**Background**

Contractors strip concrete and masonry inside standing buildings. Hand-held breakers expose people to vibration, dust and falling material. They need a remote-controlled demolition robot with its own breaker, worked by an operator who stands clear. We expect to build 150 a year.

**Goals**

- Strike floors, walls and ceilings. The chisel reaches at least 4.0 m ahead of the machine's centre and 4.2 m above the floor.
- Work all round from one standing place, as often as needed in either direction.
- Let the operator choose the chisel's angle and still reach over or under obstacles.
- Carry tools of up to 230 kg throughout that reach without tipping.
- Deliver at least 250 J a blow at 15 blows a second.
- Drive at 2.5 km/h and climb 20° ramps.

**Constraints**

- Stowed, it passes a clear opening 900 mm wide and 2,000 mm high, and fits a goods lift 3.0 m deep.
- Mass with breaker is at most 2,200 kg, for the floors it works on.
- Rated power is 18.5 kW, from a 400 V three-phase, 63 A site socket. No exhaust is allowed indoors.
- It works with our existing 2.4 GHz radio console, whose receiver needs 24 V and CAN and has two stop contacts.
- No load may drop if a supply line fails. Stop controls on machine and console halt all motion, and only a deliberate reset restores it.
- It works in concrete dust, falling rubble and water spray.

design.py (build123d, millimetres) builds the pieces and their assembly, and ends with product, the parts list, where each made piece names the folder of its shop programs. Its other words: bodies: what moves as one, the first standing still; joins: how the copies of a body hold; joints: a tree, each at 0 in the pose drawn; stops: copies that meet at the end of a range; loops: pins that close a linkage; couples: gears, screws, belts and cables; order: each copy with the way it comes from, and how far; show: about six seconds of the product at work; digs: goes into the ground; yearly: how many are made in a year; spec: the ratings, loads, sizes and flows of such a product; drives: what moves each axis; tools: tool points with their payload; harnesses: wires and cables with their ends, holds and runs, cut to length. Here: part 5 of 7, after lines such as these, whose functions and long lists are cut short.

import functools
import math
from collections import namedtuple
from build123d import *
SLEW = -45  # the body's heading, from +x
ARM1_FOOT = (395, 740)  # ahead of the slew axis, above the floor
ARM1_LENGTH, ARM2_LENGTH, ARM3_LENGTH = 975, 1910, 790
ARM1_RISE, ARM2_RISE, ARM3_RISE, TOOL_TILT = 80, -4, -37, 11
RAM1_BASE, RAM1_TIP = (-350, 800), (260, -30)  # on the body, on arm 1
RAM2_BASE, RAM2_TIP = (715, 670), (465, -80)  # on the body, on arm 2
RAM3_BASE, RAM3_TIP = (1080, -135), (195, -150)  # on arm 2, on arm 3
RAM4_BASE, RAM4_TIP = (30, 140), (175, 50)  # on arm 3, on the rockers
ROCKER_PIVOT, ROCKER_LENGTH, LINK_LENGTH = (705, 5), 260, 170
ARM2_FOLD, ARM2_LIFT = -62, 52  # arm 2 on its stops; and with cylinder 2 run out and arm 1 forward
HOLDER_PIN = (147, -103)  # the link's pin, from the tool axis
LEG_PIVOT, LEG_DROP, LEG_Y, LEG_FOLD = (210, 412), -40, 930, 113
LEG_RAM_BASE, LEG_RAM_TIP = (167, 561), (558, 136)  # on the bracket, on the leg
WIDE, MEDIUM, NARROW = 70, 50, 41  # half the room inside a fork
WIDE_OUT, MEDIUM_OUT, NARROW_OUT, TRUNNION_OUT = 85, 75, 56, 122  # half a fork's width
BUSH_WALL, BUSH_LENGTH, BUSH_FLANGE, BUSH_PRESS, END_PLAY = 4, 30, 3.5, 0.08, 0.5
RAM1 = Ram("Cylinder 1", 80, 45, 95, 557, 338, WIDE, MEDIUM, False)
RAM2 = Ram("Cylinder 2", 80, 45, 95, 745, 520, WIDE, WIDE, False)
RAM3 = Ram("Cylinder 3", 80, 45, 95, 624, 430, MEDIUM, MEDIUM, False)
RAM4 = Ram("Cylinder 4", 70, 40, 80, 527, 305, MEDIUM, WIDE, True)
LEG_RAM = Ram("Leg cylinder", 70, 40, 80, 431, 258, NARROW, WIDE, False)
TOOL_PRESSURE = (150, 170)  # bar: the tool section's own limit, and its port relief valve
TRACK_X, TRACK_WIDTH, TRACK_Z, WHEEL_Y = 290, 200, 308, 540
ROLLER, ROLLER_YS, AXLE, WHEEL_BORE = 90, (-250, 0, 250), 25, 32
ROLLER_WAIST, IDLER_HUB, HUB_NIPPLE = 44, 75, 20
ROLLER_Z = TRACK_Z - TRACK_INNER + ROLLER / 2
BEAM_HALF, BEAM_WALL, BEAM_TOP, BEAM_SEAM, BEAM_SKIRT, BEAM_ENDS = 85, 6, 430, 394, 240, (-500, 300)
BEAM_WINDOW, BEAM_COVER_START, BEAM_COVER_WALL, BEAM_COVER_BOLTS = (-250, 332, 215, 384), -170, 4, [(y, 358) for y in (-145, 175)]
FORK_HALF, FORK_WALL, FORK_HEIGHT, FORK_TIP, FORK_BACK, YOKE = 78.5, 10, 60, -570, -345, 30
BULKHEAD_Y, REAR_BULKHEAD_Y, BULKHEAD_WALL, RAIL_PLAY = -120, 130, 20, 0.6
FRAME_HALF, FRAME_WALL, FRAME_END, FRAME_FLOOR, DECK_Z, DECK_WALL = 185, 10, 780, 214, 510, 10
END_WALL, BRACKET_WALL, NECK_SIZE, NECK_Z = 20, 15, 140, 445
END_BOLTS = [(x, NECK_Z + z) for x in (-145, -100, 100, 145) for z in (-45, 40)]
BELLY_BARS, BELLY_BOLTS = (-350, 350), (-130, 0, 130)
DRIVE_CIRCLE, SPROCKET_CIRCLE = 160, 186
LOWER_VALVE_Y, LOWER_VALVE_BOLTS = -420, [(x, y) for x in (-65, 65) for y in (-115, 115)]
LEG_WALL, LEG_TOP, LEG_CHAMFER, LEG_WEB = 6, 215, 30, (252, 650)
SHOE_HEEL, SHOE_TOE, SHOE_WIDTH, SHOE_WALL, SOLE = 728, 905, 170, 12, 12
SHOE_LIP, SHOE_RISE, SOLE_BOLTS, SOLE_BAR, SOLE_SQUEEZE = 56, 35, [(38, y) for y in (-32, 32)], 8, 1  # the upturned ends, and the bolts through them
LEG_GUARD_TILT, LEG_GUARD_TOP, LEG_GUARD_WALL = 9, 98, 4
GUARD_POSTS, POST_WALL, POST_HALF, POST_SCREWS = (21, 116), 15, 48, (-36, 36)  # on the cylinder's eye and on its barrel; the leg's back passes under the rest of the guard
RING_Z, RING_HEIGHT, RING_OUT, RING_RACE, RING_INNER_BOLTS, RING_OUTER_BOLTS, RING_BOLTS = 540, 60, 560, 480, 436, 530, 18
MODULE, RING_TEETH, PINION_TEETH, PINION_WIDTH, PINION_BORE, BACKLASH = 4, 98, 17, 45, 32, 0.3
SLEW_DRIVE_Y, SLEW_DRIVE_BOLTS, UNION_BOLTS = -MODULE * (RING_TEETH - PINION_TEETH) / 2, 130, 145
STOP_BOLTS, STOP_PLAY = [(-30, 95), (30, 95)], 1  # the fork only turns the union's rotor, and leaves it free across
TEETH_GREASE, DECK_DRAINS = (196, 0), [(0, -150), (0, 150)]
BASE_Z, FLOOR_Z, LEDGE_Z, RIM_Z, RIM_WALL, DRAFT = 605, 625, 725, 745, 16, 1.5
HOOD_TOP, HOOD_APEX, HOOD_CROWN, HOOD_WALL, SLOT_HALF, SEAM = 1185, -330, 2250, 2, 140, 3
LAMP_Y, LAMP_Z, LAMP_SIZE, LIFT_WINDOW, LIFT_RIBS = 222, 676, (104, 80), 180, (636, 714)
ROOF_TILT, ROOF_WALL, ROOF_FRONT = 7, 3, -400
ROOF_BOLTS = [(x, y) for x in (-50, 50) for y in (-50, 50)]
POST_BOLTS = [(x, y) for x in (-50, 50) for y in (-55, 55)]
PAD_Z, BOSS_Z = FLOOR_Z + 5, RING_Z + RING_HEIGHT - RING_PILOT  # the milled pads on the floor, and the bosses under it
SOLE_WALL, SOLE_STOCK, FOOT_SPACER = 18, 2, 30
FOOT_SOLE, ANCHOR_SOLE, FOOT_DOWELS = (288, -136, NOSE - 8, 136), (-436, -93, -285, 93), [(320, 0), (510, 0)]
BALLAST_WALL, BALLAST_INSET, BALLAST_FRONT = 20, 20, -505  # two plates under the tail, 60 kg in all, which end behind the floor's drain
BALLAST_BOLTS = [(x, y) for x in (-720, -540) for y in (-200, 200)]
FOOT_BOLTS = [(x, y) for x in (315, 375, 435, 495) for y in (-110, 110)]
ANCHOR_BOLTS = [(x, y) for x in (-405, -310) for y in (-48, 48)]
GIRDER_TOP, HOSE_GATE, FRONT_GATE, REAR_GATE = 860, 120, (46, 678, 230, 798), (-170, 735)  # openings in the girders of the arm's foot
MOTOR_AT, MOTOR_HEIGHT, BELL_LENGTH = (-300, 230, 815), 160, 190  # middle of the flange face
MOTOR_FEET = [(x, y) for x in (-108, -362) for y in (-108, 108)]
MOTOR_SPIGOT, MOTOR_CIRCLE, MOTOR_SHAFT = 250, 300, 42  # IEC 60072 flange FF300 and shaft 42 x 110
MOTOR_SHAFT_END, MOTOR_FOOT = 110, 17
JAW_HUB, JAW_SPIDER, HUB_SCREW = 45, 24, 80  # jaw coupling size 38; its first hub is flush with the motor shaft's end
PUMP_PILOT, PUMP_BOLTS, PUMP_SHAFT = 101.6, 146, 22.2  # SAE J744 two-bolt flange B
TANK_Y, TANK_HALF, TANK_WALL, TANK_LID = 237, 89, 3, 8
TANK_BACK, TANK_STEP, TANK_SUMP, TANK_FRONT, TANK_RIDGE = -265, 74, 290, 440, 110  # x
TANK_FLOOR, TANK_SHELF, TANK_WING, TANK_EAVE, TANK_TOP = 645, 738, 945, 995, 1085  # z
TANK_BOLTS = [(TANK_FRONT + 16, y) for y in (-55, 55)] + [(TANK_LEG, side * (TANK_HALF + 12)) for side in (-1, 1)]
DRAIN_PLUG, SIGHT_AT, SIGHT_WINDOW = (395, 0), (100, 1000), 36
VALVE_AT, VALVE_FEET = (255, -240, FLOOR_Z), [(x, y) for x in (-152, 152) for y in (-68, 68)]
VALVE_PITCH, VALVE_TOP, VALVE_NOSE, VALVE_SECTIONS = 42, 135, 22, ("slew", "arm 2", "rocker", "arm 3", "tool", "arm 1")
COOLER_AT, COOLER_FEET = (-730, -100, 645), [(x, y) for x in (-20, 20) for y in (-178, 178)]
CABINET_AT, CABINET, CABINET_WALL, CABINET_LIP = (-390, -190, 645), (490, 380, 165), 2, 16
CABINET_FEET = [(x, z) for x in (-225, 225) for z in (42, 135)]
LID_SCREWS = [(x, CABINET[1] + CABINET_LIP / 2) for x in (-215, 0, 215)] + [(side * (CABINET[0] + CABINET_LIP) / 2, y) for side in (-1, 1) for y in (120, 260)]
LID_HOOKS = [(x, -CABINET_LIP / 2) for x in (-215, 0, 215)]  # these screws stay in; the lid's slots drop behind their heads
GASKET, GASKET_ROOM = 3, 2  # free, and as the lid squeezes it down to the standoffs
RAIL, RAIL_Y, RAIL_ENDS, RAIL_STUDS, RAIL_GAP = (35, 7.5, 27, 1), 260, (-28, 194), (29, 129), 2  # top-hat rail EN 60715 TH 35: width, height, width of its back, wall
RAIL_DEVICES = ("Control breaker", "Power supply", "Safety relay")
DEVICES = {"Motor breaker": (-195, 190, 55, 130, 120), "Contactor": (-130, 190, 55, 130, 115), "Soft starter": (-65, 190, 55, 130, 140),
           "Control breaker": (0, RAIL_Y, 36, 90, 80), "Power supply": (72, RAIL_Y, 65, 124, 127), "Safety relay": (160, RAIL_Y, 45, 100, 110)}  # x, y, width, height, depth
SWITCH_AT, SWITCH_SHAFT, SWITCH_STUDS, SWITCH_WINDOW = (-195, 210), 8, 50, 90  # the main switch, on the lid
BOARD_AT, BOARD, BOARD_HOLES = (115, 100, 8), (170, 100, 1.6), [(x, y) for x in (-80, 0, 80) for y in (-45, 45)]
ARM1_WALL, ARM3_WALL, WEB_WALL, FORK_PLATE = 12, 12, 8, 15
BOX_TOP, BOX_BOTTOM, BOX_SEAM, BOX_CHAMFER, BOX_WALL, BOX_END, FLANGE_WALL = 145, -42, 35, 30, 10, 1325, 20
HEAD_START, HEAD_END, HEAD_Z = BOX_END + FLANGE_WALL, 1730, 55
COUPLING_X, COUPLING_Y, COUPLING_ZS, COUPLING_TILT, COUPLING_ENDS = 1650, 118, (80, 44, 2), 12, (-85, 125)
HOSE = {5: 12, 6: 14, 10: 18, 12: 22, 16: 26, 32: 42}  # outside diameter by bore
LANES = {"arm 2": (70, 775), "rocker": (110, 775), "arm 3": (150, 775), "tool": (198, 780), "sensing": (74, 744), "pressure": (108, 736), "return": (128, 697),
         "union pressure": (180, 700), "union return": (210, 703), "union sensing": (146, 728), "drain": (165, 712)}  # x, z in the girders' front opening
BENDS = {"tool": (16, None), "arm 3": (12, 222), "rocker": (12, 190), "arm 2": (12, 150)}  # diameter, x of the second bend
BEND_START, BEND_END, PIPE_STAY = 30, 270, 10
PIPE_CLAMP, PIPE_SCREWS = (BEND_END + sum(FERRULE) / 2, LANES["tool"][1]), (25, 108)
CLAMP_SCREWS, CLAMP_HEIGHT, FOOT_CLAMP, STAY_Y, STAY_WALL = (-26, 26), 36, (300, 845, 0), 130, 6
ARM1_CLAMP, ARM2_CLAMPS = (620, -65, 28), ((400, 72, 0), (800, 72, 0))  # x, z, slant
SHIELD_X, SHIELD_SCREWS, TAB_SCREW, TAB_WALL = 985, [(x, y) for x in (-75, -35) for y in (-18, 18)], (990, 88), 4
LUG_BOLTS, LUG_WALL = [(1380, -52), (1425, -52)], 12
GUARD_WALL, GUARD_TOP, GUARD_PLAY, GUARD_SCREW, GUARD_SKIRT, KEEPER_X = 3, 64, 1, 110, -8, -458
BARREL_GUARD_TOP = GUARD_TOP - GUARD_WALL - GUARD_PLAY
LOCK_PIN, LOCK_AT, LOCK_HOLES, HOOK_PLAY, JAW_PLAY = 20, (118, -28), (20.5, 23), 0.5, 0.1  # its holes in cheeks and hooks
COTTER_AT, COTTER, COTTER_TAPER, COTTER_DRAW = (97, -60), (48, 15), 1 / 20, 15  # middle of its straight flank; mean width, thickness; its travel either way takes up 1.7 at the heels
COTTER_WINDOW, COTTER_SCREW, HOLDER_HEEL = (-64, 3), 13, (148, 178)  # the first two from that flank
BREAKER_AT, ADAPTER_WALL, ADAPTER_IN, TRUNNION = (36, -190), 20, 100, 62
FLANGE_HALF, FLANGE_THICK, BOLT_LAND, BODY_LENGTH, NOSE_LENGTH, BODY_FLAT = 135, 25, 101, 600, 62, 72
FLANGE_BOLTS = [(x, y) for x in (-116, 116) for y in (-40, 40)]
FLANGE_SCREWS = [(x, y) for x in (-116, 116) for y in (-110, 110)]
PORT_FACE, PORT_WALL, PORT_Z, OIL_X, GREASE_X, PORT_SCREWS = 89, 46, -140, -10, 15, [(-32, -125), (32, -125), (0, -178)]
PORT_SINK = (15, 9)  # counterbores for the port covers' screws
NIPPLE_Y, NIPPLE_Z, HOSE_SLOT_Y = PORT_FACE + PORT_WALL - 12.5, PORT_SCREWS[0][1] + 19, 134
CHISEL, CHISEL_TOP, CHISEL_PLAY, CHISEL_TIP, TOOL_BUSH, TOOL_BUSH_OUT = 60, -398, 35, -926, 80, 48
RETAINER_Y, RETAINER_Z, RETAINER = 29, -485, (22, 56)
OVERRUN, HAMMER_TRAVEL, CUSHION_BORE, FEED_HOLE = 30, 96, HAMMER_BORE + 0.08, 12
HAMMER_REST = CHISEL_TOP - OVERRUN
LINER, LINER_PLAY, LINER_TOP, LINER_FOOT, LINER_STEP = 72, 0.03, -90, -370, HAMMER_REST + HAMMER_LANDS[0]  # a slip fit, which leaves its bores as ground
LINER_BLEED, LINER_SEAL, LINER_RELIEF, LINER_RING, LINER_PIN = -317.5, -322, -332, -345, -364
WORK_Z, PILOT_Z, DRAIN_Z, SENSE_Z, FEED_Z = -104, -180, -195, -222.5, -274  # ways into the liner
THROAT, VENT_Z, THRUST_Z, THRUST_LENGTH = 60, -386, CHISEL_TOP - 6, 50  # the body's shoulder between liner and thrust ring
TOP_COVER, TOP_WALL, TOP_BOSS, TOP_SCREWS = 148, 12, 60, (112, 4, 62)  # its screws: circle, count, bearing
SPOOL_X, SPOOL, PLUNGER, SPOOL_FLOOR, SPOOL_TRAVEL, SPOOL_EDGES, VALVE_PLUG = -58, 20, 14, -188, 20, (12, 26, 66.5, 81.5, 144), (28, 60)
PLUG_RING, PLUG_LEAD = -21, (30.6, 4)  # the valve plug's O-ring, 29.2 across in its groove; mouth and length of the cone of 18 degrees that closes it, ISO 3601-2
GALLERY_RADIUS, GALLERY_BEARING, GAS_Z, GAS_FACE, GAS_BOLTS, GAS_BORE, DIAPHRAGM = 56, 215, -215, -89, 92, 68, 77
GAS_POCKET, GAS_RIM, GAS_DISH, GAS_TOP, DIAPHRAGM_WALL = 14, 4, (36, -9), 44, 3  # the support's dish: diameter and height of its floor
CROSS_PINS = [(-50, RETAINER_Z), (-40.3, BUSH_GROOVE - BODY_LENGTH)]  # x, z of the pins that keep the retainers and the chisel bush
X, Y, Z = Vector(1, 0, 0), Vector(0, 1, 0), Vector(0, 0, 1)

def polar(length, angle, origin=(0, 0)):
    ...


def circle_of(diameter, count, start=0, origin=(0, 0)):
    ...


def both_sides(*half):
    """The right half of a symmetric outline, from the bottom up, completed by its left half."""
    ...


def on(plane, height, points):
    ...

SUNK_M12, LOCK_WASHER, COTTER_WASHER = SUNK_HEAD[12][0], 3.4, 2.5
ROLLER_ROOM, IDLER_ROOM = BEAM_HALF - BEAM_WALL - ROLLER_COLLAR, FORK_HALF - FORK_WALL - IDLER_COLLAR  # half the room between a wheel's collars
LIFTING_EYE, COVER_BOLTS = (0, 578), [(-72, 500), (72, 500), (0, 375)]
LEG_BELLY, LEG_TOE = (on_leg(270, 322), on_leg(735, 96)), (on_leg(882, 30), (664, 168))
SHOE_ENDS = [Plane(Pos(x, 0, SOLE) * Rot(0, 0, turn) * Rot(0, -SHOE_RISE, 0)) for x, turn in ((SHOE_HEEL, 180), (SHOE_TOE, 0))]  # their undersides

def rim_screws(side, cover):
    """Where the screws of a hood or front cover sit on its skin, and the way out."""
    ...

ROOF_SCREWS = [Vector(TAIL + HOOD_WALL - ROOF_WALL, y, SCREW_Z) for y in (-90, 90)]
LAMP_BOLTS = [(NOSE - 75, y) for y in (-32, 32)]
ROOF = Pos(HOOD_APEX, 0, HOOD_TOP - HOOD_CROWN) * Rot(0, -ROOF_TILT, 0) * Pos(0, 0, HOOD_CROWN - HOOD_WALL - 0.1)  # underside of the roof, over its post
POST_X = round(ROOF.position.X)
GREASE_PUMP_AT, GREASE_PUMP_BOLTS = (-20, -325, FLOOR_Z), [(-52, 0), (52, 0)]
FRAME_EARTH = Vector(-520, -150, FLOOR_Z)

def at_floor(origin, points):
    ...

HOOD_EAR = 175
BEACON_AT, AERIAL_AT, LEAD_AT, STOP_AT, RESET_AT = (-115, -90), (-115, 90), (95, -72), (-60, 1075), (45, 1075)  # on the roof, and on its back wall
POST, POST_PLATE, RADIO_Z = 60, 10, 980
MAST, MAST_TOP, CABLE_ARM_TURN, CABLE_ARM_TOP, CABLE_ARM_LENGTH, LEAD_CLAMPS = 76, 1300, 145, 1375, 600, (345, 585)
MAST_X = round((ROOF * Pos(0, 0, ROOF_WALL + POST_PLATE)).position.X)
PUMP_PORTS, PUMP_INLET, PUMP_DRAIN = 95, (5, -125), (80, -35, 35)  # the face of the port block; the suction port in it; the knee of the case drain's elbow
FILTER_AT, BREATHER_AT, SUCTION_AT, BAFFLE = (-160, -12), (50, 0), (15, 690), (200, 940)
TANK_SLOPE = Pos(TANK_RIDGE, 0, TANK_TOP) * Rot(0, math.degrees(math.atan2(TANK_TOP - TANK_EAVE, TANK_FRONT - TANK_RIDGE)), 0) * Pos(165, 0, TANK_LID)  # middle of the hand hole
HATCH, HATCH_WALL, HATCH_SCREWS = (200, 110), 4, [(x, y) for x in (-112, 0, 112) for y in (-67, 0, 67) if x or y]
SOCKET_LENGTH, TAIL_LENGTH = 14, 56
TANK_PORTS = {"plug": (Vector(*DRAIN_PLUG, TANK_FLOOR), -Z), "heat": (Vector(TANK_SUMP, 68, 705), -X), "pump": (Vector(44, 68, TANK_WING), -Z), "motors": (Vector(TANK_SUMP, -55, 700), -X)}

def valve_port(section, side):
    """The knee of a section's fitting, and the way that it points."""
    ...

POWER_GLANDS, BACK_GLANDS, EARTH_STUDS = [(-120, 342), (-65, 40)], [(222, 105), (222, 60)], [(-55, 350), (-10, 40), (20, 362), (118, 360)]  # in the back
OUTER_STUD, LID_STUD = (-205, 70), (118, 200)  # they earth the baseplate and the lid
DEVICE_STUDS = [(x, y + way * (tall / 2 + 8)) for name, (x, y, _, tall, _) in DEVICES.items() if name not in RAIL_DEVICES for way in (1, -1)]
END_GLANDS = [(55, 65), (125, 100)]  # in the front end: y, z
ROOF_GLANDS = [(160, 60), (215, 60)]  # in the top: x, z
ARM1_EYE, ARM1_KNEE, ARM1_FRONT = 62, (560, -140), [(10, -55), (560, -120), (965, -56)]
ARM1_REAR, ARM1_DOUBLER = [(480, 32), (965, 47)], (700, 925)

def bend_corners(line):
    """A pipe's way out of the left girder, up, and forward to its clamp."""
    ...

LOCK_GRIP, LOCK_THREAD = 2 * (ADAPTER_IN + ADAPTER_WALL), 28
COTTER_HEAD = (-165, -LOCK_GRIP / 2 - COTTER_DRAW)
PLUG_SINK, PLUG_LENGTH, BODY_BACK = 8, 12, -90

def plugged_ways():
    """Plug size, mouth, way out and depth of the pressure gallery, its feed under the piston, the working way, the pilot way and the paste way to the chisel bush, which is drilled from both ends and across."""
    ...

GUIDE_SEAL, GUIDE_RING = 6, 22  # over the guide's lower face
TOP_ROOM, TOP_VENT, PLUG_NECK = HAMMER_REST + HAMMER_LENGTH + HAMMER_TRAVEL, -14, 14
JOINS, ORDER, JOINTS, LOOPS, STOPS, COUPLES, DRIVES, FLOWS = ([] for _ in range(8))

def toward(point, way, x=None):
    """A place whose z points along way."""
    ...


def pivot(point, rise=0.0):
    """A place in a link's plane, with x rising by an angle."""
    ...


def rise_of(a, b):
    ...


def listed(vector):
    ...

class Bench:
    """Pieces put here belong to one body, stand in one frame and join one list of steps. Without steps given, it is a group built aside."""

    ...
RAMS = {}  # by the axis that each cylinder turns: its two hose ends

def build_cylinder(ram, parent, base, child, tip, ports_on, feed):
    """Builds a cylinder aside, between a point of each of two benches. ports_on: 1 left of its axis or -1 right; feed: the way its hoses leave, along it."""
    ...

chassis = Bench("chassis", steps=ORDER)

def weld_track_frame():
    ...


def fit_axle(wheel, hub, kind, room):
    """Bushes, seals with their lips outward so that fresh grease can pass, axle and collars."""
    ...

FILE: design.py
def fit_track(side, name):
    unit = chassis.to(frame=Pos(side * TRACK_X, 0, 0))
    for k, y in enumerate(ROLLER_YS):
        wheel = unit.aside(f"{name} roller {k + 1}", Pos(0, y, ROLLER_Z) * Rot(0, 0, 90))
        fit_axle(wheel, wheel.boss("Track roller", (0, 0), X), "Roller", ROLLER_ROOM)
        wheel.fit("Grease nipple", [X * ROLLER_WAIST / 2], X)
        wheel.hinge("chassis")
        unit.take(wheel.body, wheel, -Z, 150)
    for way in (X, -X):
        unit.screws("Hex bolt", 12, 30, [way * BEAM_HALF + Vector(0, y, ROLLER_Z) for y in ROLLER_YS], way)
    wheel = unit.aside(f"{name} idler", Pos(0, -WHEEL_Y, TRACK_Z) * Rot(0, 0, 90))
    hub = wheel.fit("Idler hub", [(0, 0, 0)], Y * -side, x=Z)[0]
    idler = wheel.fit("Idler disc", [(0, 0, 0)], Y, 100, weld=hub)[0]
    fit_axle(wheel, hub, "Idler", IDLER_ROOM)
    wheel.fit("Grease nipple", [(0, -side * HUB_NIPPLE, -IDLER_HUB / 2)], -Z, 150)
    wheel.hinge("chassis")
    fork = unit.aside(frame=Pos(0, 0, TRACK_Z))
    yoke = fork.put("Fork yoke", Pos(0, FORK_BACK - YOKE / 2, 0))
    fork.put("Fork arm", [toward(way * (FORK_HALF - FORK_WALL) - Y * WHEEL_Y, way, Y) for way in (X, -X)], -Y, weld=yoke)
    fork.step([fork.copy(part, toward((0, BULKHEAD_Y, 0), -Y, X)) for part in ("Tension cylinder", "Tension ram")], Y, 100)
    fork.screws("Hex bolt", 12, 45, [(0, FORK_BACK - YOKE, 0)], -Y)
    fork.take(wheel.body, wheel, -Y, 250)
    for way in (X, -X):
        fork.screws("Countersunk screw", 12, 35, [way * FORK_HALF - Y * WHEEL_Y], way)
    unit.take(f"{name} fork", fork, -Y, 900)
    unit.screws("Hex bolt", 12, 35, [(x, BULKHEAD_Y + BULKHEAD_WALL, TRACK_Z) for x in (-20, 20)], Y)
    unit.put("Beam cover", Pos(side * (BEAM_HALF - BEAM_WALL + BEAM_COVER_WALL / 2), 0, 0), X * side)
    unit.screws("Hex bolt", 12, 25, on(Plane.YZ, side * (BEAM_HALF - BEAM_WALL + BEAM_COVER_WALL), BEAM_COVER_BOLTS), X * side)

    drive = unit.aside(frame=toward((0, WHEEL_Y, TRACK_Z), X * side, Y))
    output = drive.to(f"{name} track")
    parts = [drive.copy("Travel motor"), output.copy("Travel hub")]
    drive.step(parts, Z, 0)
    sprocket = output.put("Sprocket", travel=120)
    output.screws("Cap screw", 10, 35, on(Plane.XY, 10, circle_of(SPROCKET_CIRCLE, 8)), Z)
    output.hinge("chassis", axis=Z * side)
    unit.take(f"{name} drive", drive, X * side, 320)
    Bench("chassis", drive.frame, ORDER).screws("Cap screw", 12, 30, on(Plane.XY, FRAME_HALF - FRAME_WALL - TRACK_X, circle_of(DRIVE_CIRCLE, 8, 22.5)), -Z, via=lambda at: [Z * -100, Y * -300 * side])
    belt = unit.put("Rubber track", Pos(0, 0, TRACK_Z), in_place="wound")  # it is endless, and is levered over the wheels with the idler drawn back
    COUPLES.append({"follows": wheel.body, "drive": output.body, "between": [idler, sprocket], "belt": belt})
    DRIVES.append({"joint": output.body, "by": parts, "rated": 1170, "peak": 1460, "speed": 300, "brake": True})


def fit_outriggers(turn, end):
    frame = chassis.to(frame=Rot(0, 0, turn))
    bracket = frame.aside()
    inner = bracket.put("Bracket inner plate", Pos(0, NARROW_OUT - LEG_Y, 0))
    neck = bracket.fit("Bracket neck", [(0, NARROW_OUT - LEG_Y, NECK_Z)], Y, x=X, weld=inner)
    bracket.put("Bracket flange", Pos(0, -FRAME_END - END_WALL, 0), Y, weld=neck)
    bosses = bracket.fit("Bracket boss", [(x, -LEG_Y, z) for x, z in both_sides(LEG_PIVOT)], -Y, x=Z, weld=inner)
    web = bracket.put("Bracket web", Pos(0, -LEG_Y, 0), -Y, weld=inner)
    bracket.put("Bracket outer plate", Pos(0, -NARROW - LEG_Y, 0), -Y, weld=[*bosses, web])
    for point, boss in zip(both_sides(LEG_PIVOT), bosses):
        bracket.to(frame=Pos(0, -LEG_Y, 0)).line("Pin bush", point, boss, -Z)
    bracket.put("Bracket cover", Pos(0, -NARROW_OUT - LEG_Y, 0), -Y)
    bracket.screws("Button screw", 8, 16, on(Plane.XZ, LEG_Y + NARROW_OUT + 4, COVER_BOLTS), -Y)
    frame.take(f"{end} bracket", bracket, -Y, 300)
    frame.screws("Hex bolt", 16, 35, on(Plane.XZ, FRAME_END + END_WALL + BRACKET_WALL, END_BOLTS), -Y)
    for k in (0, 1):
        name = f"{end} {('right', 'left')[(k + turn // 180) % 2]} leg"
        root = frame.to(frame=Pos(0, -LEG_Y, 0) * Rot(0, 0, 180 * k))
        leg = root.aside(name, pivot(LEG_PIVOT, LEG_DROP))
        foot = Bench(name, root.frame, leg.steps)
        channel = leg.pair("Leg side", WIDE + LEG_WALL / 2, weld=leg.put("Leg back"))
        leg.put("Leg toe", pivot(LEG_TOE[0], rise_of(*LEG_TOE)), X, weld=channel)
        leg.put("Leg belly", pivot(LEG_BELLY[0], rise_of(*LEG_BELLY)), -Z, weld=channel)
        leg.collars("Leg collar", [(0, 0), LEG_RAM_TIP], channel)
        foot.put("Shoe", way=-Z, weld=channel)
        foot.put("Shoe sole", way=-Z)
        for lip in [foot.to(frame=Location(plane)) for plane in SHOE_ENDS]:
            lip.put("Sole bar", Pos(0, 0, SOLE_SQUEEZE - SOLE - SOLE_BAR), -Z, 40)
            lip.screws("Hex bolt", 10, 30, on(Plane.XY, SHOE_WALL, SOLE_BOLTS), Z)
        leg.hinge("chassis", span=[0, LEG_FOLD])
        barrel = build_cylinder(LEG_RAM, root, LEG_RAM_BASE, leg, LEG_RAM_TIP, 1, -1)
        along = Bench(barrel.body, barrel.frame, ORDER)
        along.take(f"{name} cylinder", barrel, Z, 300)
        root.pin("Narrow pin", LEG_RAM_BASE, NARROW_OUT)
        along.take(name, leg, [X * -8, Z * 800])
        for point in ((0, 0), LEG_RAM_TIP):
            Bench(name, leg.frame, ORDER).pin("Wide pin", point, WIDE_OUT, "Leg washer")
        RAMS[name]["root"] = root


def fit_leg_guards():
    for name in [name for name in RAMS if name.endswith("leg")]:
        guard = Bench(f"{name} barrel", RAMS[name]["guard"], ORDER)
        guard.put("Leg guard")
        guard.screws("Button screw", 8, 16, [(x, y, LEG_GUARD_TOP) for x in GUARD_POSTS for y in POST_SCREWS], Z)


body = chassis.to("slew", Rot(0, 0, SLEW))


def fit_slew():
    deck = DECK_Z + DECK_WALL
    chassis.put("Lower valve block", Pos(0, LOWER_VALVE_Y, DECK_Z), [Z * -20, Y * -90, Z * -400])
    chassis.screws("Cap screw", 10, 25, [(x, y + LOWER_VALVE_Y, deck) for x, y in LOWER_VALVE_BOLTS], Z)
    chassis.step([chassis.copy("Union housing", Pos(0, 0, deck)), body.copy("Union rotor", Pos(0, 0, deck))], Z, 300)
    chassis.screws("Cap screw", 10, 25, on(Plane.XY, deck + 12, circle_of(UNION_BOLTS, 4)), Z)
    ring = chassis.copy("Slew ring inner", Pos(0, 0, RING_Z))
    chassis.step([ring, body.copy("Slew ring outer", Pos(0, 0, RING_Z))], Z, 300)
    chassis.screws("Cap screw", 12, 55, on(Plane.XY, RING_Z + RING_HEIGHT - 23, circle_of(RING_INNER_BOLTS, RING_BOLTS)), Z)
    unit, under = body.aside(), BASE_Z - 2 * BALLAST_WALL
    base = unit.put("Baseplate")
    for z in (under + BALLAST_WALL, under):
        unit.put("Ballast plate", Pos(0, 0, z), -Z)
    unit.fit("Lock washer M16", on(Plane.XY, under, BALLAST_BOLTS), -Z)
    unit.screws("Hex bolt", 16, 60, on(Plane.XY, under - LOCK_WASHER, BALLAST_BOLTS), -Z)
    body.take("base", unit, Z, 300)
    body.screws("Cap screw", 12, 50, on(Plane.XY, FLOOR_Z - 1, circle_of(RING_OUTER_BOLTS, RING_BOLTS, 10)), Z)
    body.hinge("chassis", (0, 0, RING_Z + RING_HEIGHT / 2), Z)
    body.put("Union seal", toward((0, 0, PAD_Z - 1), -Z), press=base)
    body.fit("Grease nipple", [(*TEETH_GREASE, FLOOR_Z)], Z)
    body.put("Torque stop", Pos(0, 0, PAD_Z))
    body.screws("Cap screw", 10, 25, on(Plane.XY, PAD_Z + 10, STOP_BOLTS), Z)
    drive = body.aside(frame=Pos(0, SLEW_DRIVE_Y, 0))
    output = drive.to("slew pinion", Pos(0, 0, RING_Z + 4) * Rot(0, 0, -90))
    parts = [drive.copy("Slew motor", Pos(0, 0, PAD_Z)), output.copy("Slew shaft")]
    drive.step(parts, Z, 0)
    pinion = output.put("Slew pinion", way=-Z, travel=60)
    output.fit("Pinion washer", [(0, 0, 0)], -Z)
    output.screws("Countersunk screw", 12, 35, [(0, 0, -10)], -Z)
    output.hinge("slew", (0, 0, 80), Z)
    body.take("slew drive", drive, Z, 300)
    body.screws("Cap screw", 10, 35, on(Plane.XY, PAD_Z + 15, circle_of(SLEW_DRIVE_BOLTS, 6, 0, (0, SLEW_DRIVE_Y))), Z)
    COUPLES.append({"follows": output.body, "drive": "slew", "ratio": -RING_TEETH / PINION_TEETH, "between": [pinion, ring]})
    DRIVES.append({"joint": "slew", "by": parts, "rated": 3300, "peak": 3300, "speed": 36, "brake": True})


def in_plane(frame, point):
    """A point of a link, in the arm's plane."""
    place = (frame * pivot(point)).position
    return place.X, place.Z


def arm_places(lean=0, lift=0, reach=0, tilt=0):
    """The places of the three arms, tool holder, rocker and link, with the four axes turned from rest."""
    first = pivot(ARM1_FOOT, ARM1_RISE + lean)
    second = first * pivot((ARM1_LENGTH, 0), ARM2_RISE - ARM1_RISE + lift)
    third = second * pivot((ARM2_LENGTH, 0), ARM3_RISE - ARM2_RISE + reach)
    holder = third * pivot((ARM3_LENGTH, 0), TOOL_TILT - ARM3_RISE + tilt)
    start, end = in_plane(third, ROCKER_PIVOT), in_plane(holder, HOLDER_PIN)
    span = math.dist(start, end)
    rocker = pivot(start, rise_of(start, end) + math.degrees(math.acos((span ** 2 + ROCKER_LENGTH ** 2 - LINK_LENGTH ** 2) / (2 * span * ROCKER_LENGTH))))
    knee = in_plane(rocker, (ROCKER_LENGTH, 0))
    return first, second, third, holder, rocker, pivot(knee, rise_of(knee, end))


def ram_lengths(*angles):
    first, second, third, _, rocker, _ = arm_places(*angles)
    return {"arm 1 rod": math.dist(RAM1_BASE, in_plane(first, RAM1_TIP)), "arm 2 rod": math.dist(RAM2_BASE, in_plane(second, RAM2_TIP)),
            "arm 3 rod": math.dist(in_plane(second, RAM3_BASE), in_plane(third, RAM3_TIP)), "rocker rod": math.dist(in_plane(third, RAM4_BASE), in_plane(rocker, RAM4_TIP))}


def strokes(*angles):
    """How far each cylinder runs out to turn the arm's axes by these angles."""
    return {name: round(length - ram_lengths()[name]) for name, length in ram_lengths(*angles).items()}


ARM1, ARM2, ARM3, TOOL, ROCKER, LINK = arm_places()
arm1, arm2, arm3, rocker, tool = (body.to(name, frame) for name, frame in (("arm 1", ARM1), ("arm 2", ARM2), ("arm 3", ARM3), ("rocker", ROCKER), ("tool", TOOL)))
FORK_Y = WIDE + FORK_PLATE / 2


CLAMPS = {-1: [], 1: []}  # on each side from the body out: the copy and its bench
UNIONS = {}  # by line: the copy at its pipe's front end, then the one between the girders


def fit_clamp(name, side, seat, way, via=None):
    CLAMPS[side].append((seat.put(name, way=way, travel=200), seat))
    seat.screws("Cap screw", 6, 45, [(0, z, CLAMP_HEIGHT) for z in CLAMP_SCREWS], Z, via=via)


def fit_arm_1():
    foot = body.aside()
    right = foot.put("Foot cheek", Pos(0, -FORK_Y, 0))
    soles = [foot.put(name, Pos(0, 0, PAD_Z), -Z, weld=right) for name in ("Foot sole", "Anchor sole")]
    left = foot.put("Foot cheek", Pos(0, FORK_Y, 0), weld=soles)
    foot.put("Hose stay", Pos(0, -STAY_Y - STAY_WALL / 2, 0), -Y, 120, weld=soles[0])
    foot.put("Pipe stay", Pos(0, WIDE_OUT + PIPE_STAY / 2, 0), Y, 120, weld=left)
    for side in (-1, 1):
        foot.fit("Hose grommet", [(REAR_GATE[0], side * FORK_Y, REAR_GATE[1])], Y * side)
    foot.pair("Gate grommet", FORK_Y, travel=40)
    body.take("arm foot", foot, Z, 300)
    body.fit("Foot dowel", on(Plane.XY, PAD_Z + SOLE_WALL, FOOT_DOWELS), Z, press="Baseplate-1")
    body.put("Foot spacer", [Pos(x, y, PAD_Z + SOLE_WALL) for x, y in FOOT_BOLTS + ANCHOR_BOLTS], [Z * 60, X * 35, Z * 300])
    body.screws("Cap screw", 20, 80, on(Plane.XY, PAD_Z + SOLE_WALL + FOOT_SPACER, FOOT_BOLTS + ANCHOR_BOLTS), Z)
    fit_clamp("Foot clamp", -1, body.to(frame=toward((FOOT_CLAMP[0], -STAY_Y, FOOT_CLAMP[1]), Y, -X)), Y, via=lambda at: [Z * 70, Y * 400])
    pipes, seat = body.aside(), toward((PIPE_CLAMP[0], WIDE_OUT + PIPE_STAY, PIPE_CLAMP[1]), Y, -X)
    clamp, kind = pipes.put("Pipe clamp", seat), {line: "Tool union" if line == "tool" else "Line union" for line in BENDS}
    for line in BENDS:
        UNIONS[line] = [pipes.put(kind[line], toward(bend_corners(line)[-1], X, Y), -X, 60, clamp=clamp)]
        pipes.put(f"{line.capitalize()} bend", way=-X, travel=80, crimp=UNIONS[line])
    body.take("bends", pipes, Y, 150)
    body.to(frame=seat).screws("Cap screw", 6, 45, [(0, z, CLAMP_HEIGHT) for z in PIPE_SCREWS], Z)
    for line in BENDS:
        UNIONS[line] += body.fit(kind[line], bend_corners(line)[:1], -Y, 20, Z, crimp=f"{line.capitalize()} bend-1")
    CLAMPS[1].append((clamp, body.to(frame=seat)))
    arm, ends = arm1.aside(), {(0, 0): Z, (ARM1_LENGTH, 0): X}
    right = arm.put("Arm 1 side", Pos(0, -MEDIUM - ARM1_WALL / 2, 0))
    bosses = [arm.boss("Main boss", point, out, weld=right) for point, out in ends.items()]
    front = arm.put("Arm 1 front web", way=Y, weld=right)
    webs = [front, arm.put("Arm 1 rear web", way=Y, weld=[right, front]), arm.put("Arm 1 foot web", way=Y, weld=[right, front, bosses[0]])]
    doublers = [arm.put("Arm 1 doubler", pivot(end, rise_of(start, end)) * Pos(-end[0], 0, behind), Y, weld=[right, web])
                for web, (*_, start, end), behind in zip(webs, (ARM1_FRONT, ARM1_REAR), (WEB_WALL, -FORK_PLATE))]
    left = arm.put("Arm 1 side", Pos(0, MEDIUM + ARM1_WALL / 2, 0), Y, weld=bosses + webs + doublers)
    arm.collars("Arm collar", [RAM1_TIP], [right, left])
    for point, boss in zip(ends, bosses):
        arm.line("Main bush", point, boss, ends[point])
    body.take("arm 1", arm, Z, 400)
    body.pin("Main pin", ARM1_FOOT, WIDE_OUT, "Main washer")
    arm1.hinge("slew", span=[-14, 66], after={"arm 2": -7})  # the chisel then reaches 4.6 m ahead of the slew axis and 4.75 m up
    body.take("cylinder 1", build_cylinder(RAM1, body, RAM1_BASE, arm1, RAM1_TIP, 1, 1), [X * -200, Z * 1100])
    body.pin("Wide pin", RAM1_BASE, WIDE_OUT, "Leg washer")  # hexagon heads, for a spanner beside the motor
    arm1.pin("Medium pin", RAM1_TIP, MEDIUM_OUT)


power = body.to(frame=toward(MOTOR_AT, X, Y))
tank = body.to(frame=Pos(0, TANK_Y, 0))


def fit_power_unit():
    unit = power.aside()
    shaft = unit.to("pump shaft")
    parts = [unit.copy("Motor stator"), shaft.copy("Motor rotor")]
    unit.step(parts, Z, 0)
    shaft.put("Coupling", travel=80)
    shaft.fit("Set screw", [(0, 36, HUB_SCREW)], Y)
    unit.put("Bell housing")
    unit.screws("Hex bolt", 16, 35, on(Plane.XY, -16, circle_of(MOTOR_CIRCLE, 4, 45)), -Z)
    unit.step([unit.copy("Pump", Pos(0, 0, BELL_LENGTH)), shaft.copy("Pump shaft", Pos(0, 0, BELL_LENGTH))], Z, 100)
    unit.screws("Cap screw", 12, 30, on(Plane.XY, BELL_LENGTH + 14, circle_of(PUMP_BOLTS, 2)), Z)
    unit.fit("Suction tail", [(*PUMP_INLET, BELL_LENGTH + PUMP_PORTS)], Z)
    shaft.hinge("slew", (0, 0, -30), Z)
    body.fit("Motor mount", at_floor(MOTOR_AT, MOTOR_FEET), Z, 150)
    body.take("power unit", unit)
    power.screws("Hex bolt", 10, 25, [(y, MOTOR_FOOT - MOTOR_HEIGHT, x) for x, y in MOTOR_FEET[::-1]], Y,
                 via=lambda at: [Z * (-240 - at.Z), X * -45, Y * 400] if at.X < 0 else [Z * (-55 - at.Z), Y * 30, X * 26, Y * 400])
    DRIVES.append({"joint": shaft.body, "by": parts, "rated": 60, "peak": 150, "speed": 17580})

    for y in (-LAMP_Y, LAMP_Y):
        body.step([body.copy(name, Pos(0, y, 0)) for name in ("Headlight", "Headlight lens")], [X * -40, Z * 300], 0)
        body.screws("Cap screw", 8, 20, [(x, y + across, FLOOR_Z + 5) for x, across in LAMP_BOLTS], Z)

    box, lid = tank.aside(), TANK_TOP + TANK_LID
    shell = box.put("Tank shell")
    walls = [shell, box.put("Tank front", weld=shell), box.put("Tank baffle", weld=shell)]
    sides = [box.put(name, Pos(0, side * (TANK_HALF - TANK_WALL / 2), 0), Y * side, weld=walls) for name, side in (("Tank side", -1), ("Tank outer side", 1))]
    box.put("Tank top", weld=walls[:2] + sides)
    for (x, y), turn, wall in zip(TANK_BOLTS, (0, 0, -90, 90), (shell, shell, *sides)):
        box.put("Tank foot", Pos(x, y, FLOOR_Z) * Rot(0, 0, turn), -Z, weld=wall)
    fittings = {"plug": "Drain plug", "heat": "Oil sensor"}
    ports = [("Drain socket", fittings.get(name, "Drain nipple"), seat, out, shell) for name, (seat, out) in TANK_PORTS.items()]
    ports += [("Suction socket", "Suction tail", Vector(TANK_SUMP, *SUCTION_AT), -X, shell), ("Tank socket", "Sight glass", Vector(SIGHT_AT[0], TANK_HALF, SIGHT_AT[1]), Y, sides[1])]
    for boss, fitting, seat, out, wall in ports:
        box.fit(boss, [seat], out, weld=wall)
        box.fit(fitting, [seat + out * SOCKET_LENGTH], out)
    hatch, squeezed = box.to(frame=TANK_SLOPE), 0.8 * GASKET
    hatch.put("Hatch gasket")
    hatch.put("Tank hatch", Pos(0, 0, squeezed))
    hatch.screws("Button screw", 6, 16, on(Plane.XY, squeezed + HATCH_WALL, HATCH_SCREWS), Z)
    box.put("Return filter", Pos(*FILTER_AT, lid) * Rot(0, 0, 90))
    box.screws("Cap screw", 8, 16, on(Plane.XY, lid + 8, circle_of(96, 2, 90, FILTER_AT)), Z)
    box.put("Breather", Pos(*BREATHER_AT, lid))
    body.take("tank", box)
    tank.screws("Hex bolt", 10, 35, on(Plane.XY, TANK_FLOOR, TANK_BOLTS), Z)

    body.put("Main valve block", Pos(*VALVE_AT), travel=600)
    body.to(frame=Pos(*VALVE_AT)).screws("Cap screw", 10, 45, on(Plane.XY, 30, VALVE_FEET), Z)
    body.put("Grease pump", Pos(*GREASE_PUMP_AT), travel=600)
    body.to(frame=Pos(*GREASE_PUMP_AT)).screws("Cap screw", 8, 20, on(Plane.XY, 5, GREASE_PUMP_BOLTS), Z)


cabinet = body.to(frame=toward(CABINET_AT, -Y, X))
roof = body.to(frame=ROOF)
cable_arm = body.to(frame=Pos(MAST_X, 0, CABLE_ARM_TOP) * Rot(0, 0, CABLE_ARM_TURN))
LUG = 1.2  # an earth wire's ring lug
GLANDS = {}  # by name: the copy, and its bench with z pointing out of the cabinet

def fit_electrics():
    box, (long, high, deep), wall = cabinet.aside(), CABINET, CABINET_WALL
    shell = box.put("Cabinet shell")
    ends = [box.put(f"Cabinet {name} end", way=way, weld=shell) for name, way in (("rear", -X), ("front", X))]
    frame = box.put("Cabinet frame", Pos(0, 0, deep - wall), weld=[shell, *ends])
    box.put("Lid standoff", [Pos(*at, deep - wall) for at in LID_SCREWS + LID_HOOKS], -Z, 200, press=frame)
    box.put("Device stud", [Pos(*at, 0) for at in DEVICE_STUDS + [(x, RAIL_Y) for x in RAIL_STUDS]], -Z, 30, press=shell)
    holes = [(BOARD_AT[0] + x, BOARD_AT[1] + y) for x, y in BOARD_HOLES]
    box.put("Standoff", [Pos(x, y, 0) for x, y in holes], -Z, 30, press=shell)
    box.put("Earth stud", [Pos(*at, 0) for at in EARTH_STUDS], -Z, 30, press=shell)
    box.put("Earth nut", [Pos(*at, wall + LUG) for at in EARTH_STUDS])
    box.put("Earth stud", toward((*OUTER_STUD, wall), -Z), press=shell)
    box.fit("Earth nut", [(*OUTER_STUD, -LUG)], -Z)
    box.put("Cabinet gasket", Pos(0, 0, deep), glue=frame)
    box.screws("Cap screw", 4, 6, on(Plane.XY, deep + GASKET_ROOM + wall + 0.2, LID_HOOKS), Z)
    seats = {**{name: ("Power", (*at, 0), -Z) for name, at in zip(("supply", "motor"), POWER_GLANDS)},
             **{name: ("Signal", (*at, 0), -Z) for name, at in zip(("bus", "left"), BACK_GLANDS)},
             **{name: (kind, (x, high, z), Y) for name, kind, (x, z) in zip(("stop", "roof"), ("Signal", "Roof"), ROOF_GLANDS)},
             **{name: (kind, (long / 2 + wall, y, z), X) for name, kind, (y, z) in zip(("valves", "right"), ("Loom", "Signal"), END_GLANDS)}}
    for name, (kind, seat, out) in seats.items():
        GLANDS[name] = box.fit(f"{kind} gland", [seat], out)[0], cabinet.to(frame=toward(seat, out))
        box.fit(f"{kind} gland nut", [Vector(seat) - out * wall], -out, 20)
    rail = box.put("Mounting rail", Pos(0, RAIL_Y, wall))
    box.put("Lock nut M4", [Pos(x, RAIL_Y, wall + RAIL[3]) for x in RAIL_STUDS])
    for name, (x, y, *_) in DEVICES.items():
        box.put(name, Pos(x, y, wall), snap=[rail] * (name in RAIL_DEVICES))
    box.put("Rail stop", [Pos(DEVICES[name][0] + side * (DEVICES[name][2] / 2 + 3), RAIL_Y, wall) for name, side in zip(RAIL_DEVICES[::2], (-1, 1))], snap=rail)
    box.put("Lock nut M4", [Pos(*at, wall + 4) for at in DEVICE_STUDS])
    box.put("Controller board", Pos(*BOARD_AT))
    box.screws("Cap screw", 3, 6, on(Plane.XY, BOARD_AT[2] + BOARD[2], holes), Z)
    body.fit("Rubber mount", at_floor(CABINET_AT, [(x, -z) for x, z in CABINET_FEET]), Z, 150)
    body.take("cabinet", box)
    for x, z in CABINET_FEET:
        way_in = [X * (-0.15 * x), Z * (150 - z), Y * 110, Z * 200]
        cabinet.put("Washer M8", toward((x, wall, z), Y), [Y * 10, *way_in])
        cabinet.screws("Hex bolt", 8, 10, [(x, wall + 1.6, z)], Y, via=lambda at: way_in)
    body.screws("Cap screw", 6, 12, [FRAME_EARTH + Z * LUG], Z, via=lambda at: [Z * 600])

    stand = body.aside()
    post = stand.put("Roof post")
    stand.put("Post foot", Pos(POST_X, 0, FLOOR_Z), -Z, weld=post)
    stand.put("Post head", ROOF, weld=post)
    stand.fit("Radio receiver", [(POST_X + POST / 2, 0, RADIO_Z)], X, 100, Y)
    stand.screws("Cap screw", 4, 8, [(POST_X + POST / 2 + 4, 0, RADIO_Z + z) for z in (-68, 68)], X)
    body.take("roof post", stand)
    body.screws("Hex bolt", 10, 25, [(POST_X + x, y, FLOOR_Z + POST_PLATE) for x, y in POST_BOLTS], Z, via=lambda at: [Z * 10, X * (-730 - at.X), Z * 600])
    body.fit("Rubber mount", at_floor(COOLER_AT, COOLER_FEET), Z, 150)
    body.put("Oil cooler", Pos(*COOLER_AT), [Z * 110, X * -40, Z * 500])
    body.to(frame=Pos(*COOLER_AT)).screws("Hex bolt", 8, 12, on(Plane.XY, 6, COOLER_FEET), Z, singly=True)
    top = roof.aside()
    back = Bench("slew", body.frame, top.steps)
    back.put("Roof")
    for name, at in (("Warning lamp", BEACON_AT), ("Aerial", AERIAL_AT)):
        top.fit(name, [(*at, ROOF_WALL)], Z)
        top.fit("Thin nut M12", [(*at, 0)], -Z)
    top.fit("Roof grommet", [(*LEAD_AT, 0)], Z)
    for name, at in (("Stop", STOP_AT), ("Reset", RESET_AT)):
        button = toward((ROOF_SCREWS[0].X, *at), -X, Y)
        back.put(f"{name} button", button, -X, 60)
        back.put(f"{name} contacts", button, X, 60)
    body.take("roof", top, (-1, 0, 1))
    body.screws("Button screw", 6, 16, ROOF_SCREWS, -X)
    stand = body.aside()
    mast = stand.put("Mast")
    stand.put("Mast foot", ROOF * Pos(0, 0, ROOF_WALL), -Z, weld=mast)
    jib = Bench("slew", cable_arm.frame, stand.steps)
    jib.put("Cable arm top", weld=jib.pair("Cable arm side", MAST / 2 + 2, weld=mast))
    body.take("cable arm", stand)
    roof.screws("Hex bolt", 10, 25, on(Plane.XY, ROOF_WALL + POST_PLATE, ROOF_BOLTS), Z, singly=True)
    cable_arm.put("Lead clamp", [Pos(x, 0, 0) for x in LEAD_CLAMPS])
    cable_arm.screws("Cap screw", 6, 45, [(x, y, CLAMP_HEIGHT) for x in LEAD_CLAMPS for y in (-20, 20)], Z)


BULKHEAD, COUPLINGS = pivot((COUPLING_X, 0), COUPLING_TILT), {}  # couplings by side and row


def fit_arm_2():
    arm = arm2.aside()
    upper = arm.put("Arm 2 upper shell")
    shells = [upper, arm.put("Arm 2 lower shell", way=-Z, weld=upper)]
    cheeks = arm.pair("Arm 2 cheek", FORK_Y, weld=shells)
    stops = [arm.put("Fold stop", Pos(0, side * (MEDIUM + WIDE) / 2, 0), -Z, weld=[upper, cheek]) for side, cheek in zip((-1, 1), cheeks)]
    flange = arm.put("Head flange", Pos(BOX_END, 0, 0), X, weld=shells)
    box = arm.put("Head tube", Pos(HEAD_START, 0, HEAD_Z), X, weld=flange)
    for side, bracket in zip((-1, 1), arm.pair("Head bracket", (MEDIUM + WIDE) / 2, weld=[flange, box, shells[1]])):
        arm.fit("Head collar", [(RAM3_BASE[0], 0, RAM3_BASE[1])], Y * side, weld=bracket)
        fork = arm.put("Head fork", Pos(0, side * FORK_Y, 0), Y * side, weld=bracket)
        wall = arm.put("Coupling plate", BULKHEAD * Rot(0, 0, 90 - 90 * side), Y * side, weld=fork)
        arm.put("Coupling guard", BULKHEAD * Pos(0, side * (WIDE_OUT + 48), 0), weld=wall)
    for side in (-1, 1):
        for row, z in enumerate(COUPLING_ZS):
            COUPLINGS[side, row] = arm.to(frame=BULKHEAD).fit("Tool coupling" if row == 2 else "Line coupling", [(5, side * COUPLING_Y, z)], X, 120)[0]
    shield = arm.aside()
    shield.pair("Shield tab", WIDE + TAB_WALL / 2, weld=shield.put("Arm shield", Pos(SHIELD_X, 0, BOX_TOP)))
    arm.take("shield", shield, Z, 120)
    arm.screws("Hex bolt", 8, 16, [(SHIELD_X + x, y, BOX_TOP + 6) for x, y in SHIELD_SCREWS], Z)
    arm.pair("Box lug", WIDE + LUG_WALL / 2)
    for side in (-1, 1):
        arm.screws("Button screw", 8, 16, [(TAB_SCREW[0], side * (WIDE + TAB_WALL), TAB_SCREW[1])], Y * side)
        arm.screws("Hex bolt", 10, 25, [(x, side * (WIDE + LUG_WALL), z) for x, z in LUG_BOLTS], Y * side)
    arm2.take("arm 2", arm, Z, 400)
    arm2.pin("Main pin", (0, 0), WIDE_OUT, "Main washer")
    # Cylinder 2 stands on the body, so its stroke gives -27.5 to 39 at the lean of arm 1 as drawn. From a lean of 35 back, the stops end the fold first.
    arm2.hinge("arm 1", span=[ARM2_FOLD, ARM2_LIFT])
    STOPS.append({"joint": "arm 2", "at": ARM2_FOLD, "between": [stops[0], "Arm 1 side-1"]})
    body.take("cylinder 2", build_cylinder(RAM2, body, RAM2_BASE, arm2, RAM2_TIP, 1, 1), (1, 0, -0.3), 280)
    body.pin("Wide pin", RAM2_BASE, WIDE_OUT)
    arm2.pin("Wide pin", RAM2_TIP, WIDE_OUT)
    for link, at, y in ((arm1, ARM1_CLAMP, MEDIUM + ARM1_WALL), (arm2, ARM2_CLAMPS[0], WIDE_OUT), (arm2, ARM2_CLAMPS[1], WIDE)):
        for side in (-1, 1):
            fit_clamp("Hose clamp", side, link.to(frame=pivot(at, at[2]) * toward(Y * side * y, Y * side, X * -side)), Z)


def fit_arm_3():
    arm, ends = arm3.aside(), {ROCKER_PIVOT: Z, (ARM3_LENGTH, 0): X, (0, 0): -X}
    right = arm.put("Arm 3 side", Pos(0, -MEDIUM - ARM3_WALL / 2, 0))
    bosses = [arm.boss(name, point, ends[point], weld=right) for point, name in zip(ends, ("Arm boss", "Arm boss", "Main boss"))]
    webs = [arm.put(web, way=Y, weld=right) for web in ("Arm 3 back", "Arm 3 belly")]
    left = arm.put("Arm 3 side", Pos(0, MEDIUM + ARM3_WALL / 2, 0), Y, weld=bosses + webs)
    arm.collars("Arm collar", [RAM3_TIP, RAM4_BASE], [right, left])
    for point, boss, bush in zip(ends, bosses, ("Pin bush", "Pin bush", "Main bush")):
        arm.line(bush, point, boss, ends[point])
    arm2.take("arm 3", arm, X, 300)
    arm2.pin("Main pin", (ARM2_LENGTH, 0), WIDE_OUT, "Main washer")
    arm3.hinge("arm 2", span=[-75, 45])
    arm2.take("cylinder 3", build_cylinder(RAM3, arm2, RAM3_BASE, arm3, RAM3_TIP, 1, -1), -Z, 400)
    arm2.pin("Medium pin", RAM3_BASE, MEDIUM_OUT)
    arm3.pin("Medium pin", RAM3_TIP, MEDIUM_OUT)

    holder = tool.aside()
    cheeks = holder.pair("Holder cheek", FORK_Y, weld=holder.put("Holder tie"))
    holder.put("Cotter bed", pivot(COTTER_AT), Y, 220, weld=cheeks)
    holder.collars("Trunnion", [(0, 0)], cheeks)
    holder.collars("Lock spacer", [LOCK_AT], cheeks)
    tool.take("tool holder", holder, (1, 0, -1), 250)
    tool.pin("Tool pin", (0, 0), TRUNNION_OUT)
    tool.hinge("arm 3", span=[-45, 105])
    plates = rocker.pair("Rocker", FORK_Y)
    rocker.pin("Wide pin", (0, 0), WIDE_OUT, plates=plates)
    rocker.hinge("arm 3")
    link, ends = body.aside("link", LINK), [(0, 0), (LINK_LENGTH, 0)]
    bar = link.put("Link bar")
    for point, boss in [(point, link.boss("Arm boss", point, -Z, 150, weld=bar)) for point in ends]:
        link.line("Pin bush", point, boss, -Z)
    link.hinge("rocker")
    LOOPS.append({"between": ["link", "tool"], "at": listed(link.point(LINK_LENGTH, 0, 0)), "axis": listed(link.way(Y))})
    body.take("link", link, X, 200)
    rocker.pin("Wide pin", (ROCKER_LENGTH, 0), WIDE_OUT, plates=plates)
    tool.pin("Wide pin", HOLDER_PIN, WIDE_OUT)
    arm3.take("cylinder 4", build_cylinder(RAM4, arm3, RAM4_BASE, rocker, RAM4_TIP, -1, -1), Z, 300)
    base, tip = in_plane(ARM3, RAM4_BASE), in_plane(ROCKER, RAM4_TIP)
    guards = body.aside()
    inner, outer = (guards.to(name, pivot(point, rise_of(base, tip))) for name, point in (("rocker barrel", base), ("rocker rod", tip)))
    outer.put("Guard keeper", [Pos(KEEPER_X, side * (WIDE_OUT + END_PLAY - 6), GUARD_SKIRT - GUARD_PLAY - 6) for side in (-1, 1)], -Z, weld=outer.put("Rod guard"))
    inner.put("Barrel guard", way=-X)
    seat = Bench(inner.body, inner.frame, ORDER)
    seat.take("cylinder guards", guards)
    seat.screws("Countersunk screw", 8, 16, [(GUARD_SCREW, 0, BARREL_GUARD_TOP)], Z)
    arm3.pin("Medium pin", RAM4_BASE, MEDIUM_OUT)
    rocker.pin("Wide pin", RAM4_TIP, WIDE_OUT, plates=plates)


breaker = tool.to(frame=pivot(BREAKER_AT))
NIPPLES = {}  # by side


def fit_breaker():
    unit = breaker.aside()
    housing = unit.put("Breaker body")
    ring = unit.put("Thrust ring", Pos(0, 0, THRUST_Z), -Z, press=housing)
    unit.fit("Liner dowel", [(4.5 - LINER / 2 - 55, 0, LINER_PIN)], -X, press=housing)
    liner, guide, cap = breaker.aside(), breaker.aside(frame=Pos(0, 0, LINER_TOP)), breaker.aside(frame=Pos(SPOOL_X, 0, 0))
    liner.put("Hammer liner")
    liner.fit("Lower hammer seal", [(0, 0, LINER_SEAL - 0.5)], -Z, 110)
    liner.put("Liner seal", Pos(0, 0, LINER_RING), -Z, 40)
    unit.take("liner", liner, Z, 400)
    hammer, point, valve = unit.to("hammer"), unit.to("chisel"), unit.to("hammer valve")
    piston = hammer.put("Hammer piston", Pos(0, 0, HAMMER_REST), Z, 450)
    guide.put("Hammer guide")
    guide.put("Upper hammer seal", Pos(0, 0, GUIDE_SEAL + 0.5), -Z, 30)
    guide.put("Guide seal", Pos(0, 0, GUIDE_RING), -Z, 40)
    unit.take("guide", guide, Z, 100)
    spool = valve.put("Valve spool", Pos(SPOOL_X, 0, SPOOL_FLOOR), Z, 200)
    plug = cap.put("Valve plug")
    cap.put("Valve plug seal", Pos(0, 0, PLUG_RING), Z, 30)
    unit.take("valve plug", cap, Z, 90)
    for size, mouth, out, _ in plugged_ways():
        unit.fit(f"Taper plug M{size}", [mouth - out * PLUG_SINK], out)
    unit.fit("Chamber vent", [(BODY_BACK + PLUG_SINK, 0, VENT_Z)], -X)
    top = unit.put("Top cover", travel=60)
    unit.screws("Countersunk screw", 12, 35, on(Plane.XY, 0, circle_of(*TOP_SCREWS)), Z)
    unit.fit("Vent plug", [(TOP_VENT, 0, TOP_ROOM + 10)], Z)
    unit.put("Chisel bush", Pos(0, 0, -BODY_LENGTH), -Z, press=housing)
    chisel = point.put("Chisel", way=-Z)
    retainers = unit.fit("Retainer", [(0, y, RETAINER_Z) for y in (-RETAINER_Y, RETAINER_Y)], X, 200, Z)
    unit.fit("Retainer pin", [(x, 0, z) for x, z in CROSS_PINS], -Y, 160, press=housing)
    unit.fit("Diaphragm support", [(GAS_FACE, 0, GAS_Z)], -X, x=Z, press=housing)
    unit.fit("Diaphragm", [(GAS_FACE, 0, GAS_Z)], -X, x=Z)
    unit.fit("Accumulator cover", [(GAS_FACE, 0, GAS_Z)], -X, x=Z)
    unit.fit("Gas screw", [(GAS_FACE - GAS_TOP, 0, GAS_Z + 15)], -X)
    unit.screws("Cap screw", 8, 35, on(Plane.YZ, GAS_FACE - 22, circle_of(GAS_BOLTS, 6, 0, (0, GAS_Z))), -X)
    for side in (-1, 1):
        cover = breaker.aside(frame=toward((0, side * PORT_FACE, 0), Y * side, X * -side))
        cover.put("Port cover")
        for name, x in (("Oil port ring", OIL_X), ("Paste port ring", GREASE_X)):
            cover.put(name, Pos(x, PORT_Z, 0.95), -Z, 20)
        unit.take(f"{'return' if side > 0 else 'pressure'} cover", cover, Y * side, 60)
        unit.screws("Cap screw", 8, 50, [(x, side * (PORT_FACE + PORT_WALL - PORT_SINK[1]), z) for x, z in PORT_SCREWS], Y * side)
        NIPPLES[side] = unit.fit("Breaker nipple", [(-side * OIL_X, side * NIPPLE_Y, NIPPLE_Z)], Z, 20, Y)[0]
        unit.fit("Taper plug M12" if side > 0 else "Grease line nipple", [(-side * GREASE_X, side * NIPPLE_Y, NIPPLE_Z)], Z, 20, Y)
    adapter = tool.aside()
    base = adapter.put("Adapter plate", pivot(BREAKER_AT))
    adapter.pair("Adapter hook", ADAPTER_IN + ADAPTER_WALL / 2, weld=base)
    unit.take("adapter", adapter, Z, 100)
    unit.fit("Lock washer M16", on(Plane.XY, -FLANGE_THICK, FLANGE_SCREWS), -Z)
    unit.screws("Hex bolt", 16, 45, on(Plane.XY, -FLANGE_THICK - LOCK_WASHER, FLANGE_SCREWS), -Z)
    unit.screws("Hex bolt", 16, 70, on(Plane.XY, -FLANGE_THICK, FLANGE_BOLTS), -Z, via=lambda at: [X * at.X])
    unit.fit("Lock nut M16", on(Plane.XY, ADAPTER_WALL, FLANGE_BOLTS), Z)
    tool.take("breaker", unit, [X * -50, Z * -300])
    tool.put("Cotter", pivot(COTTER_AT), -Y, 320)
    wedge = tool.to(frame=pivot(COTTER_AT) * Pos(COTTER_SCREW, COTTER_HEAD[0], 0))
    wedge.fit("Lock washer M8", [(0, 0, 0)], -Y)
    wedge.screws("Cap screw", 8, 60, [Y * -COTTER_WASHER], -Y)
    tool.fit("Lock pin", [(LOCK_AT[0], 0, LOCK_AT[1])], -Y, 280)
    for side in (-1, 1):
        tool.fit("Wide lock washer", [(LOCK_AT[0], side * LOCK_GRIP / 2, LOCK_AT[1])], Y * side)
        tool.fit("Lock nut M16", [(LOCK_AT[0], side * (LOCK_GRIP / 2 + LOCK_WASHER), LOCK_AT[1])], Y * side)
    hammer.slide("tool", (0, 0, -200), piston, {0: "Hammer liner-1", HAMMER_TRAVEL: top}, holds_by="load")  # the oil drives it to and fro as long as the tool line is open
    point.slide("tool", (0, 0, RETAINER_Z), chisel, {0: retainers[0], CHISEL_PLAY: ring}, holds_by="load", after={"hammer": OVERRUN + 1})  # the work presses it home
    valve.slide("tool", (SPOOL_X, 0, -120), spool, {0: housing, SPOOL_TRAVEL: plug}, holds_by="load")  # the piston pilots it up at 50 over the striking point, and down at 8
    FLOWS.append({"of": "hydraulic oil", "bar": TOOL_PRESSURE[0], "in": listed(unit.point(OIL_X, -NIPPLE_Y, NIPPLE_Z + 15)), "out": listed(unit.point(*polar(LINER / 2 - 4, GALLERY_BEARING), FEED_Z))})


def close_covers():
    lid, face = cabinet.aside(), CABINET[2] + GASKET_ROOM + CABINET_WALL
    sheet, studs = lid.put("Cabinet lid", Pos(0, 0, face - CABINET_WALL)), circle_of(SWITCH_STUDS, 2, 0, SWITCH_AT)
    lid.put("Device stud", [Pos(*at, face - CABINET_WALL) for at in studs], -Z, 30, press=sheet)
    lid.put("Earth stud", toward((*LID_STUD, face), -Z), press=sheet)
    lid.fit("Earth nut", [(*LID_STUD, face - CABINET_WALL - LUG)], -Z)
    cabinet.take("lid", lid, [Y * 14, Z * 6, Y * 136, Z * 200])
    cabinet.screws("Cap screw", 4, 6, on(Plane.XY, face, LID_SCREWS), Z)
    cabinet.put("Main switch handle", Pos(*SWITCH_AT, face), travel=80)
    cabinet.put("Lock nut M4", [Pos(*at, face + 4) for at in studs], travel=40)
    for side, name in ((1, "Left"), (-1, "Right")):
        for cover, panel, way in ((True, "front cover", Vector(1, side, 0)), (False, "hood", Vector(-0.2, side, 0.2))):
            body.put(f"{name} {panel}", way=way, travel=450)
            for place, out in rim_screws(side, cover):
                body.screws("Button screw", 6, 16, [place], out)
        roof.screws("Button screw", 6, 16, [(0, side * HOOD_EAR, HOOD_WALL + 0.1)], Z)
    fit_leg_guards()
    chassis.put("Belly pan", way=-Z, travel=200)
    chassis.screws("Hex bolt", 10, 20, [(x, y, FRAME_FLOOR) for x in BELLY_BOLTS for y in BELLY_BARS], -Z)


weld_track_frame()
fit_track(1, "right")
fit_track(-1, "left")
fit_outriggers(0, "front")
fit_outriggers(180, "rear")
fit_slew()
fit_arm_1()
fit_power_unit()
fit_electrics()
fit_arm_2()
fit_arm_3()
fit_breaker()
LAST_OPEN = ORDER[-1]["put"][0]  # hoses and cables are laid before the covers go on
close_covers()


# ================================================================ hoses
# The pump feeds the main valve block, whose return passes cooler and filter; the rotary union takes both down to the lower valve block.
# A sensing line brings the highest load pressure of both blocks back to the pump's regulator; the cases of the pump, the slew motor and, through the union, the travel motors drain to the tank.
# Pressure hoses are compact two-braid hose SAE 100R19 for 280 bar; its least bend radii are 50, 65, 90 and 100 at bores of 6, 10, 12 and 16.
HARNESSES = []


def held(bench, copy, at, along):
    return {**({"by": copy} if copy else {}), "at": listed(bench.point(at)), "along": listed(bench.way(along))}


def led(bench, *points):
    return [listed(bench.point(point)) for point in points]


def free_length(start, points, end):
    """The length of a fair curve from one end or hold to the next."""
    ways = [Vector(start.get("along") or start["out"]), Vector(end["along"]) if "along" in end else -Vector(end["out"])]
    curve = Edge.make_spline([Vector(point) for point in (start["at"], *points, end["at"])], ways)
    return math.ceil(curve.length)


def hose(name, bore, start, *way, cover=None, colour="black"):
    """One hose from a fitting, past points and through clamps, to the fitting that ends the way. A cover lies on its last stretch."""
    run, holds, points, last = ["a"], {}, [], start
    for stop in way:
        if isinstance(stop, list):
            points.append(stop)
            continue
        run += [free_length(last, points, stop), *points, "b" if stop is way[-1] else f"clamp {len(holds) + 1}"]
        if stop is not way[-1]:
            holds[run[-1]] = stop
        points, last = [], stop
    bare = run.index(list(holds)[-1]) if holds else 0
    runs = [run[:bare + 1]] * bool(holds) + [{"via": run[bare:], "cover": cover}] if cover else [run]
    HARNESSES.append({"name": f"{name[0].upper()}{name[1:]} hose", "after": LAST_OPEN, "ends": {"a": start, "b": way[-1]}, "holds": holds, "runs": runs,
                      "cables": [{"kind": f"{colour} hydraulic hose {HOSE[bore]}x{bore}", "d": HOSE[bore], "from": "a", "to": "b"}]})


valves, bulkhead = body.to(frame=Pos(*VALVE_AT)), arm2.to(frame=BULKHEAD)
pump, cooler, filter_head = power.to(frame=Pos(0, 0, BELL_LENGTH)), body.to(frame=Pos(*COOLER_AT)), tank.to(frame=Pos(*FILTER_AT, TANK_TOP + TANK_LID))


def gate(line, *sides):
    """Where a hose passes the right (-1) or left (1) girder."""
    return led(body, *[(LANES[line][0], side * FORK_Y, LANES[line][1]) for side in sides])


def from_valve(section, side):
    knee, out = valve_port(section, side)
    return valves.end("Main valve block-1", "fitting", knee + out * VALVE_NOSE, out)


def at_tank(port):
    seat, out = TANK_PORTS[port]
    return tank.end(f"Drain nipple-{('pump', 'motors').index(port) + 1}", "fitting", seat + out * (SOCKET_LENGTH + VALVE_NOSE), out)


def at_coupling(side, row, front):
    return bulkhead.end(COUPLINGS[side, row], "fitting", (5 + COUPLING_ENDS[front], side * COUPLING_Y, COUPLING_ZS[row]), X if front else -X)
